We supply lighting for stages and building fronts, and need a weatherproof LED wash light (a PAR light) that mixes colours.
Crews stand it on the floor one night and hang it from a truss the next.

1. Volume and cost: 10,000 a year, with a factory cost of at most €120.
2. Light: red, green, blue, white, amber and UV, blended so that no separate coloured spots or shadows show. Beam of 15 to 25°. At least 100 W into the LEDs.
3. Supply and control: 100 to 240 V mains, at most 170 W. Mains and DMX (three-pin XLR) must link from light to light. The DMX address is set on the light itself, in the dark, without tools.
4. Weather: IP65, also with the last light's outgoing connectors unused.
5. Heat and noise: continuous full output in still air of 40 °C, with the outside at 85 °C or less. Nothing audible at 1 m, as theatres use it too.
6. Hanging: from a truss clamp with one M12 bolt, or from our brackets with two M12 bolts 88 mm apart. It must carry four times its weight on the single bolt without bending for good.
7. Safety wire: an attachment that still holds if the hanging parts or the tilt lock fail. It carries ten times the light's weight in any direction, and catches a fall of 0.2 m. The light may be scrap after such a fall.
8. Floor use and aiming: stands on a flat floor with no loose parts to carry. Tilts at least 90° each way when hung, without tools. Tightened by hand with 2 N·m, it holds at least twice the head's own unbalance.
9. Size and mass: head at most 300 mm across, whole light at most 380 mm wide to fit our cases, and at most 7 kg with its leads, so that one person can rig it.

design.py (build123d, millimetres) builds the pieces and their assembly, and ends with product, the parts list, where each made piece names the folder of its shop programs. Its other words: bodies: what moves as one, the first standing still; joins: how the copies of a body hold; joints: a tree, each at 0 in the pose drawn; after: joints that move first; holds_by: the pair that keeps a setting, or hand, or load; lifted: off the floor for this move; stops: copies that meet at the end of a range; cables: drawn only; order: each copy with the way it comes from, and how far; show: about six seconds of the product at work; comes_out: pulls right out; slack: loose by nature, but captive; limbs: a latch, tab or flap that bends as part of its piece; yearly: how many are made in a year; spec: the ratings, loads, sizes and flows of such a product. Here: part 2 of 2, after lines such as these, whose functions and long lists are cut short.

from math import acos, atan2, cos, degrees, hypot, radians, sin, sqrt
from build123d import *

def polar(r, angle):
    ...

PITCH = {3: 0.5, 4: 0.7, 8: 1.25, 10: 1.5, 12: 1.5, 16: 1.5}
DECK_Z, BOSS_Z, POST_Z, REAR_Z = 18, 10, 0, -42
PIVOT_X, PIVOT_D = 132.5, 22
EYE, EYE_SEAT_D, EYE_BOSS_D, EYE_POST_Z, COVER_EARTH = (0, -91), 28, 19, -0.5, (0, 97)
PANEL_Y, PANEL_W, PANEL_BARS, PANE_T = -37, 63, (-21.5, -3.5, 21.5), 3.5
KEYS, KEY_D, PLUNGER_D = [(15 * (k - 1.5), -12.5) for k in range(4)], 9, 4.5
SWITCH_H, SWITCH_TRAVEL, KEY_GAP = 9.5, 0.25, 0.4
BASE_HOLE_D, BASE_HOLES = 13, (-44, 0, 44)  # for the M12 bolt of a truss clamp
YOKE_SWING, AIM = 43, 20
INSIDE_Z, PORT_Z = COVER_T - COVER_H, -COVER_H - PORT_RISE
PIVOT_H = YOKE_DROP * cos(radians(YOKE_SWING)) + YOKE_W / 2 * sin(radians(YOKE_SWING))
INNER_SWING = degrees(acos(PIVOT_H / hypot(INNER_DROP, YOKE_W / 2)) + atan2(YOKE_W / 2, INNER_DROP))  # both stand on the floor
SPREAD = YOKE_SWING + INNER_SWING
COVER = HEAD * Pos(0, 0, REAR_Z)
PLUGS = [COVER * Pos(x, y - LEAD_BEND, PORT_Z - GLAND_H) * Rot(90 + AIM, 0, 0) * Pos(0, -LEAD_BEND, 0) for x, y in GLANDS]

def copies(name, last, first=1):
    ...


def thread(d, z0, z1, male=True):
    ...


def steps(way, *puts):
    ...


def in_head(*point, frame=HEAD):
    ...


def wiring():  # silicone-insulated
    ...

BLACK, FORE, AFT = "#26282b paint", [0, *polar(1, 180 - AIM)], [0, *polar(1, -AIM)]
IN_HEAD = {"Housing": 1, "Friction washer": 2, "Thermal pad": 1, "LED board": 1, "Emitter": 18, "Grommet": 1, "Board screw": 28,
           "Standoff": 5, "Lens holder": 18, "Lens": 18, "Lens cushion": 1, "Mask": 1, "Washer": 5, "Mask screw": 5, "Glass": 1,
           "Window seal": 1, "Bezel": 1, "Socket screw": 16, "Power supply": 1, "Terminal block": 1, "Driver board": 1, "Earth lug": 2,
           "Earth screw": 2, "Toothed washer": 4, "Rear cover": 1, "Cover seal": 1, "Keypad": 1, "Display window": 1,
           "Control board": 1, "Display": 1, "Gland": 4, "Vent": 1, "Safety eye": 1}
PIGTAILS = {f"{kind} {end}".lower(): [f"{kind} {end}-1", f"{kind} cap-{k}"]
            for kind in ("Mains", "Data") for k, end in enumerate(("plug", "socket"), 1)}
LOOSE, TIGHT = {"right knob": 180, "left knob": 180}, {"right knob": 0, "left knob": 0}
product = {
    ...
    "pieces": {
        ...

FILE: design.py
        "Terminal block": {"bought": "push-in terminal block 500 V 17.5 A, 3 poles of 6 clamps, to 110 C", "material": "PA6",
                           "finish": "grey plastic", "grams": 25},
        "Toothed washer": {"bought": "toothed lock washer DIN 6798 A4.3", "material": "steel", "finish": "zinc steel"},
        "Earth lug": {"bought": "crimp ring terminal DIN 46234 M4, 1 to 2.5 mm2", "material": "copper", "finish": "tin"},
        "Gland": {"bought": "GLAND M16", "finish": "nickel"},

        "Vent": {"bought": "membrane vent plug M12x1.5 IP67 with its seal", "material": "PA6", "finish": "black plastic",
                 "threads": [thread(12, 0, -8)]},
        "Safety eye": {"bought": "eye bolt DIN 580 M10x17", "material": "stainless steel 304", "finish": "stainless steel",
                       "threads": [thread(10, 0, -17)]},
        "Mains plug": {"bought": "mains plug 250 V 10 A IP67, 3 poles, moulded on its lead", "finish": "black plastic", "grams": 30},
        "Mains socket": {"bought": "mains cable socket 250 V 10 A IP67, 3 poles, moulded on its lead",
                         "finish": "black plastic", "grams": 30},
        "Data plug": {"bought": "XLR plug IP65, 3 pins, moulded on its lead", "finish": "black plastic", "grams": 25},
        "Data socket": {"bought": "XLR cable socket IP65, 3 pins, moulded on its lead", "finish": "black plastic", "grams": 25},
        "Mains cap": {"bought": "sealing cap IP67 with tether, large", "material": "silicone", "finish": "black rubber"},
        "Data cap": {"bought": "sealing cap IP67 with tether, small", "material": "silicone", "finish": "black rubber"},
    },
    "bodies": {"inner yoke": ["Inner yoke-1"], "yoke": ["Yoke-1", *copies("Stop screw", 2)], "head": [c for name, n in IN_HEAD.items() for c in copies(name, n)],
               "right knob": ["Knob-1", "Stud-1"], "left knob": ["Knob-2", "Stud-2"], **PIGTAILS},
    "joins": [["Knob-1", "Stud-1", "overmould"], ["Knob-2", "Stud-2", "overmould"], ["Display-1", "Control board-1", "solder"],
              *[[copy, "LED board-1", "solder"] for copy in copies("Emitter", 18)], *[[*pair[::-1], "press"] for pair in PIGTAILS.values()]],
    "joints": [
        {"name": "tilt", "type": "hinge", "on": "inner yoke", "moves": "head", "at": [0, 0, PIVOT_H], "axis": [-1, 0, 0],
         "after": LOOSE, "holds_by": ["Friction washer-1", "Inner yoke-1"]},
        {"name": "fold", "type": "hinge", "on": "inner yoke", "moves": "yoke", "at": [0, 0, PIVOT_H], "axis": [1, 0, 0],
         "after": LOOSE, "holds_by": ["Yoke-1", "Inner yoke-1"], "range": [0, SPREAD], "lifted": True},
        *[{"name": name, "type": "screw", "on": "head", "moves": name, "at": [side * PIVOT_X, 0, PIVOT_H], "axis": [side, 0, 0],
           "pitch": PITCH[8], "range": [0, 13 * 360], "comes_out": True} for name, side in (("right knob", 1), ("left knob", -1))],
        *[{"name": name, "type": "ball", "on": "head", "moves": name, "at": list(place.position), "axis": [0, 0, 1],
           "slack": True} for name, place in zip(PIGTAILS, PLUGS)]],
    # a knob goes up to 0.4 turn further as it squeezes its washer
    "stops": [{"joint": "fold", "at": 0, "between": ["Stop screw-1", "Inner yoke-1"]},
              {"joint": "right knob", "at": 0, "between": ["Knob-1", "Yoke-1"]},
              {"joint": "left knob", "at": 0, "between": ["Knob-2", "Yoke-1"]}],
    "limbs": [{"name": f"{name} key", "of": "Keypad-1", "box": [[x - 6, y - 6, -7], [x + 6, y + 6, 10]],
               "at": in_head(x, PANEL_Y + PANEL_BARS[-1], REAR_Z + INSIDE_Z), "axis": [-1, 0, 0],
               "range": [0, degrees((KEY_GAP + SWITCH_TRAVEL) / (PANEL_BARS[-1] - y))]}
              for name, (x, y) in zip(("enter", "down", "up", "menu"), KEYS)],
    "cables": wiring(),
    "order": [  # screws, standoffs and eye get threadlocker, except the earth screws
        {"put": ["Housing-1"]},
        {"group": "lamp", "steps": [{"put": ["LED board-1"]}, *steps(FORE, copies("Emitter", 18), "Grommet-1")]},
        *steps(FORE, "Thermal pad-1", "@lamp", copies("Board screw", 14), copies("Standoff", 5), copies("Lens holder", 18),
               copies("Lens", 18), "Lens cushion-1", "Mask-1", copies("Washer", 5), copies("Mask screw", 5)),
        {"group": "window", "steps": [{"put": ["Glass-1"]}, *steps(FORE, "Window seal-1")]},  # it is stretched on
        *steps(FORE, "@window", "Bezel-1", copies("Socket screw", 8)),
        *steps(AFT, "Driver board-1", copies("Board screw", 18, 15), "Toothed washer-1", "Earth lug-1", "Toothed washer-2", "Earth screw-1"),
        {"group": "cover", "steps": [
            {"put": ["Rear cover-1"]},
            # the display comes soldered to its board
            *steps(FORE, "Keypad-1", "Display window-1", "Display-1", "Control board-1", "Power supply-1", "Terminal block-1",
                   copies("Board screw", 28, 19), "Toothed washer-3", "Earth lug-2", "Toothed washer-4", "Earth screw-2", "Cover seal-1"),
            # a connector is fitted by feeding its lead through a gland
            *steps(AFT, "Vent-1", *copies("Gland", 4), "Safety eye-1", *[connector for connector, _ in PIGTAILS.values()]),
            *steps([0, 0, -1], copies("Mains cap", 2), copies("Data cap", 2))]},
        *steps(AFT, "@cover", copies("Socket screw", 16, 9)),
        *steps([1, 0, 0], "Friction washer-1"), *steps([-1, 0, 0], "Friction washer-2"),
        {"put": ["Inner yoke-1"], "from": [0, *polar(1, INNER_SWING - 90)], "travel": 180},
        {"put": ["Yoke-1"], "from": [0, *polar(1, -90 - YOKE_SWING)], "travel": 180},
        *steps([1, 0, 0], "Stop screw-1"), *steps([-1, 0, 0], "Stop screw-2"),
        # each knob comes from the mould on its stud, and is screwed in
        {"group": "right", "steps": steps([1, 0, 0], "Stud-1", "Knob-1")}, *steps([1, 0, 0], "@right"),
        {"group": "left", "steps": steps([-1, 0, 0], "Stud-2", "Knob-2")}, *steps([-1, 0, 0], "@left")],
    "show": [{"move": {"enter key": 1}, "seconds": 0.2}, {"move": {"enter key": 0}, "seconds": 0.2},
             {"light": True, "seconds": 0.8}, {"move": LOOSE, "seconds": 0.6}, {"move": {"tilt": 90}, "seconds": 1.2},
             {"move": {"tilt": -90}, "seconds": 1.8}, {"move": {"tilt": 20}, "seconds": 1.1}, {"move": TIGHT, "seconds": 0.6}],
    "spec": {"volts": 230, "watts": 145, "ip": 65, "size": [340, None, None], "grams": 6000,
             "mates": [[copy, f"holes {BASE_HOLES[2] - BASE_HOLES[0]}"] for copy in ("Yoke-1", "Inner yoke-1")],
             "loads": [{"on": "Safety eye-1", "newtons": 700, "way": [0, *polar(1, -90 - AIM)],
                        "at": in_head(*EYE, PORT_Z - 22.5, frame=COVER)},
                       {"on": "Housing-1", "newtons": 230, "way": [0, 0, -1], "at": in_head(0, 0, 0)}]},  # four times its weight
}
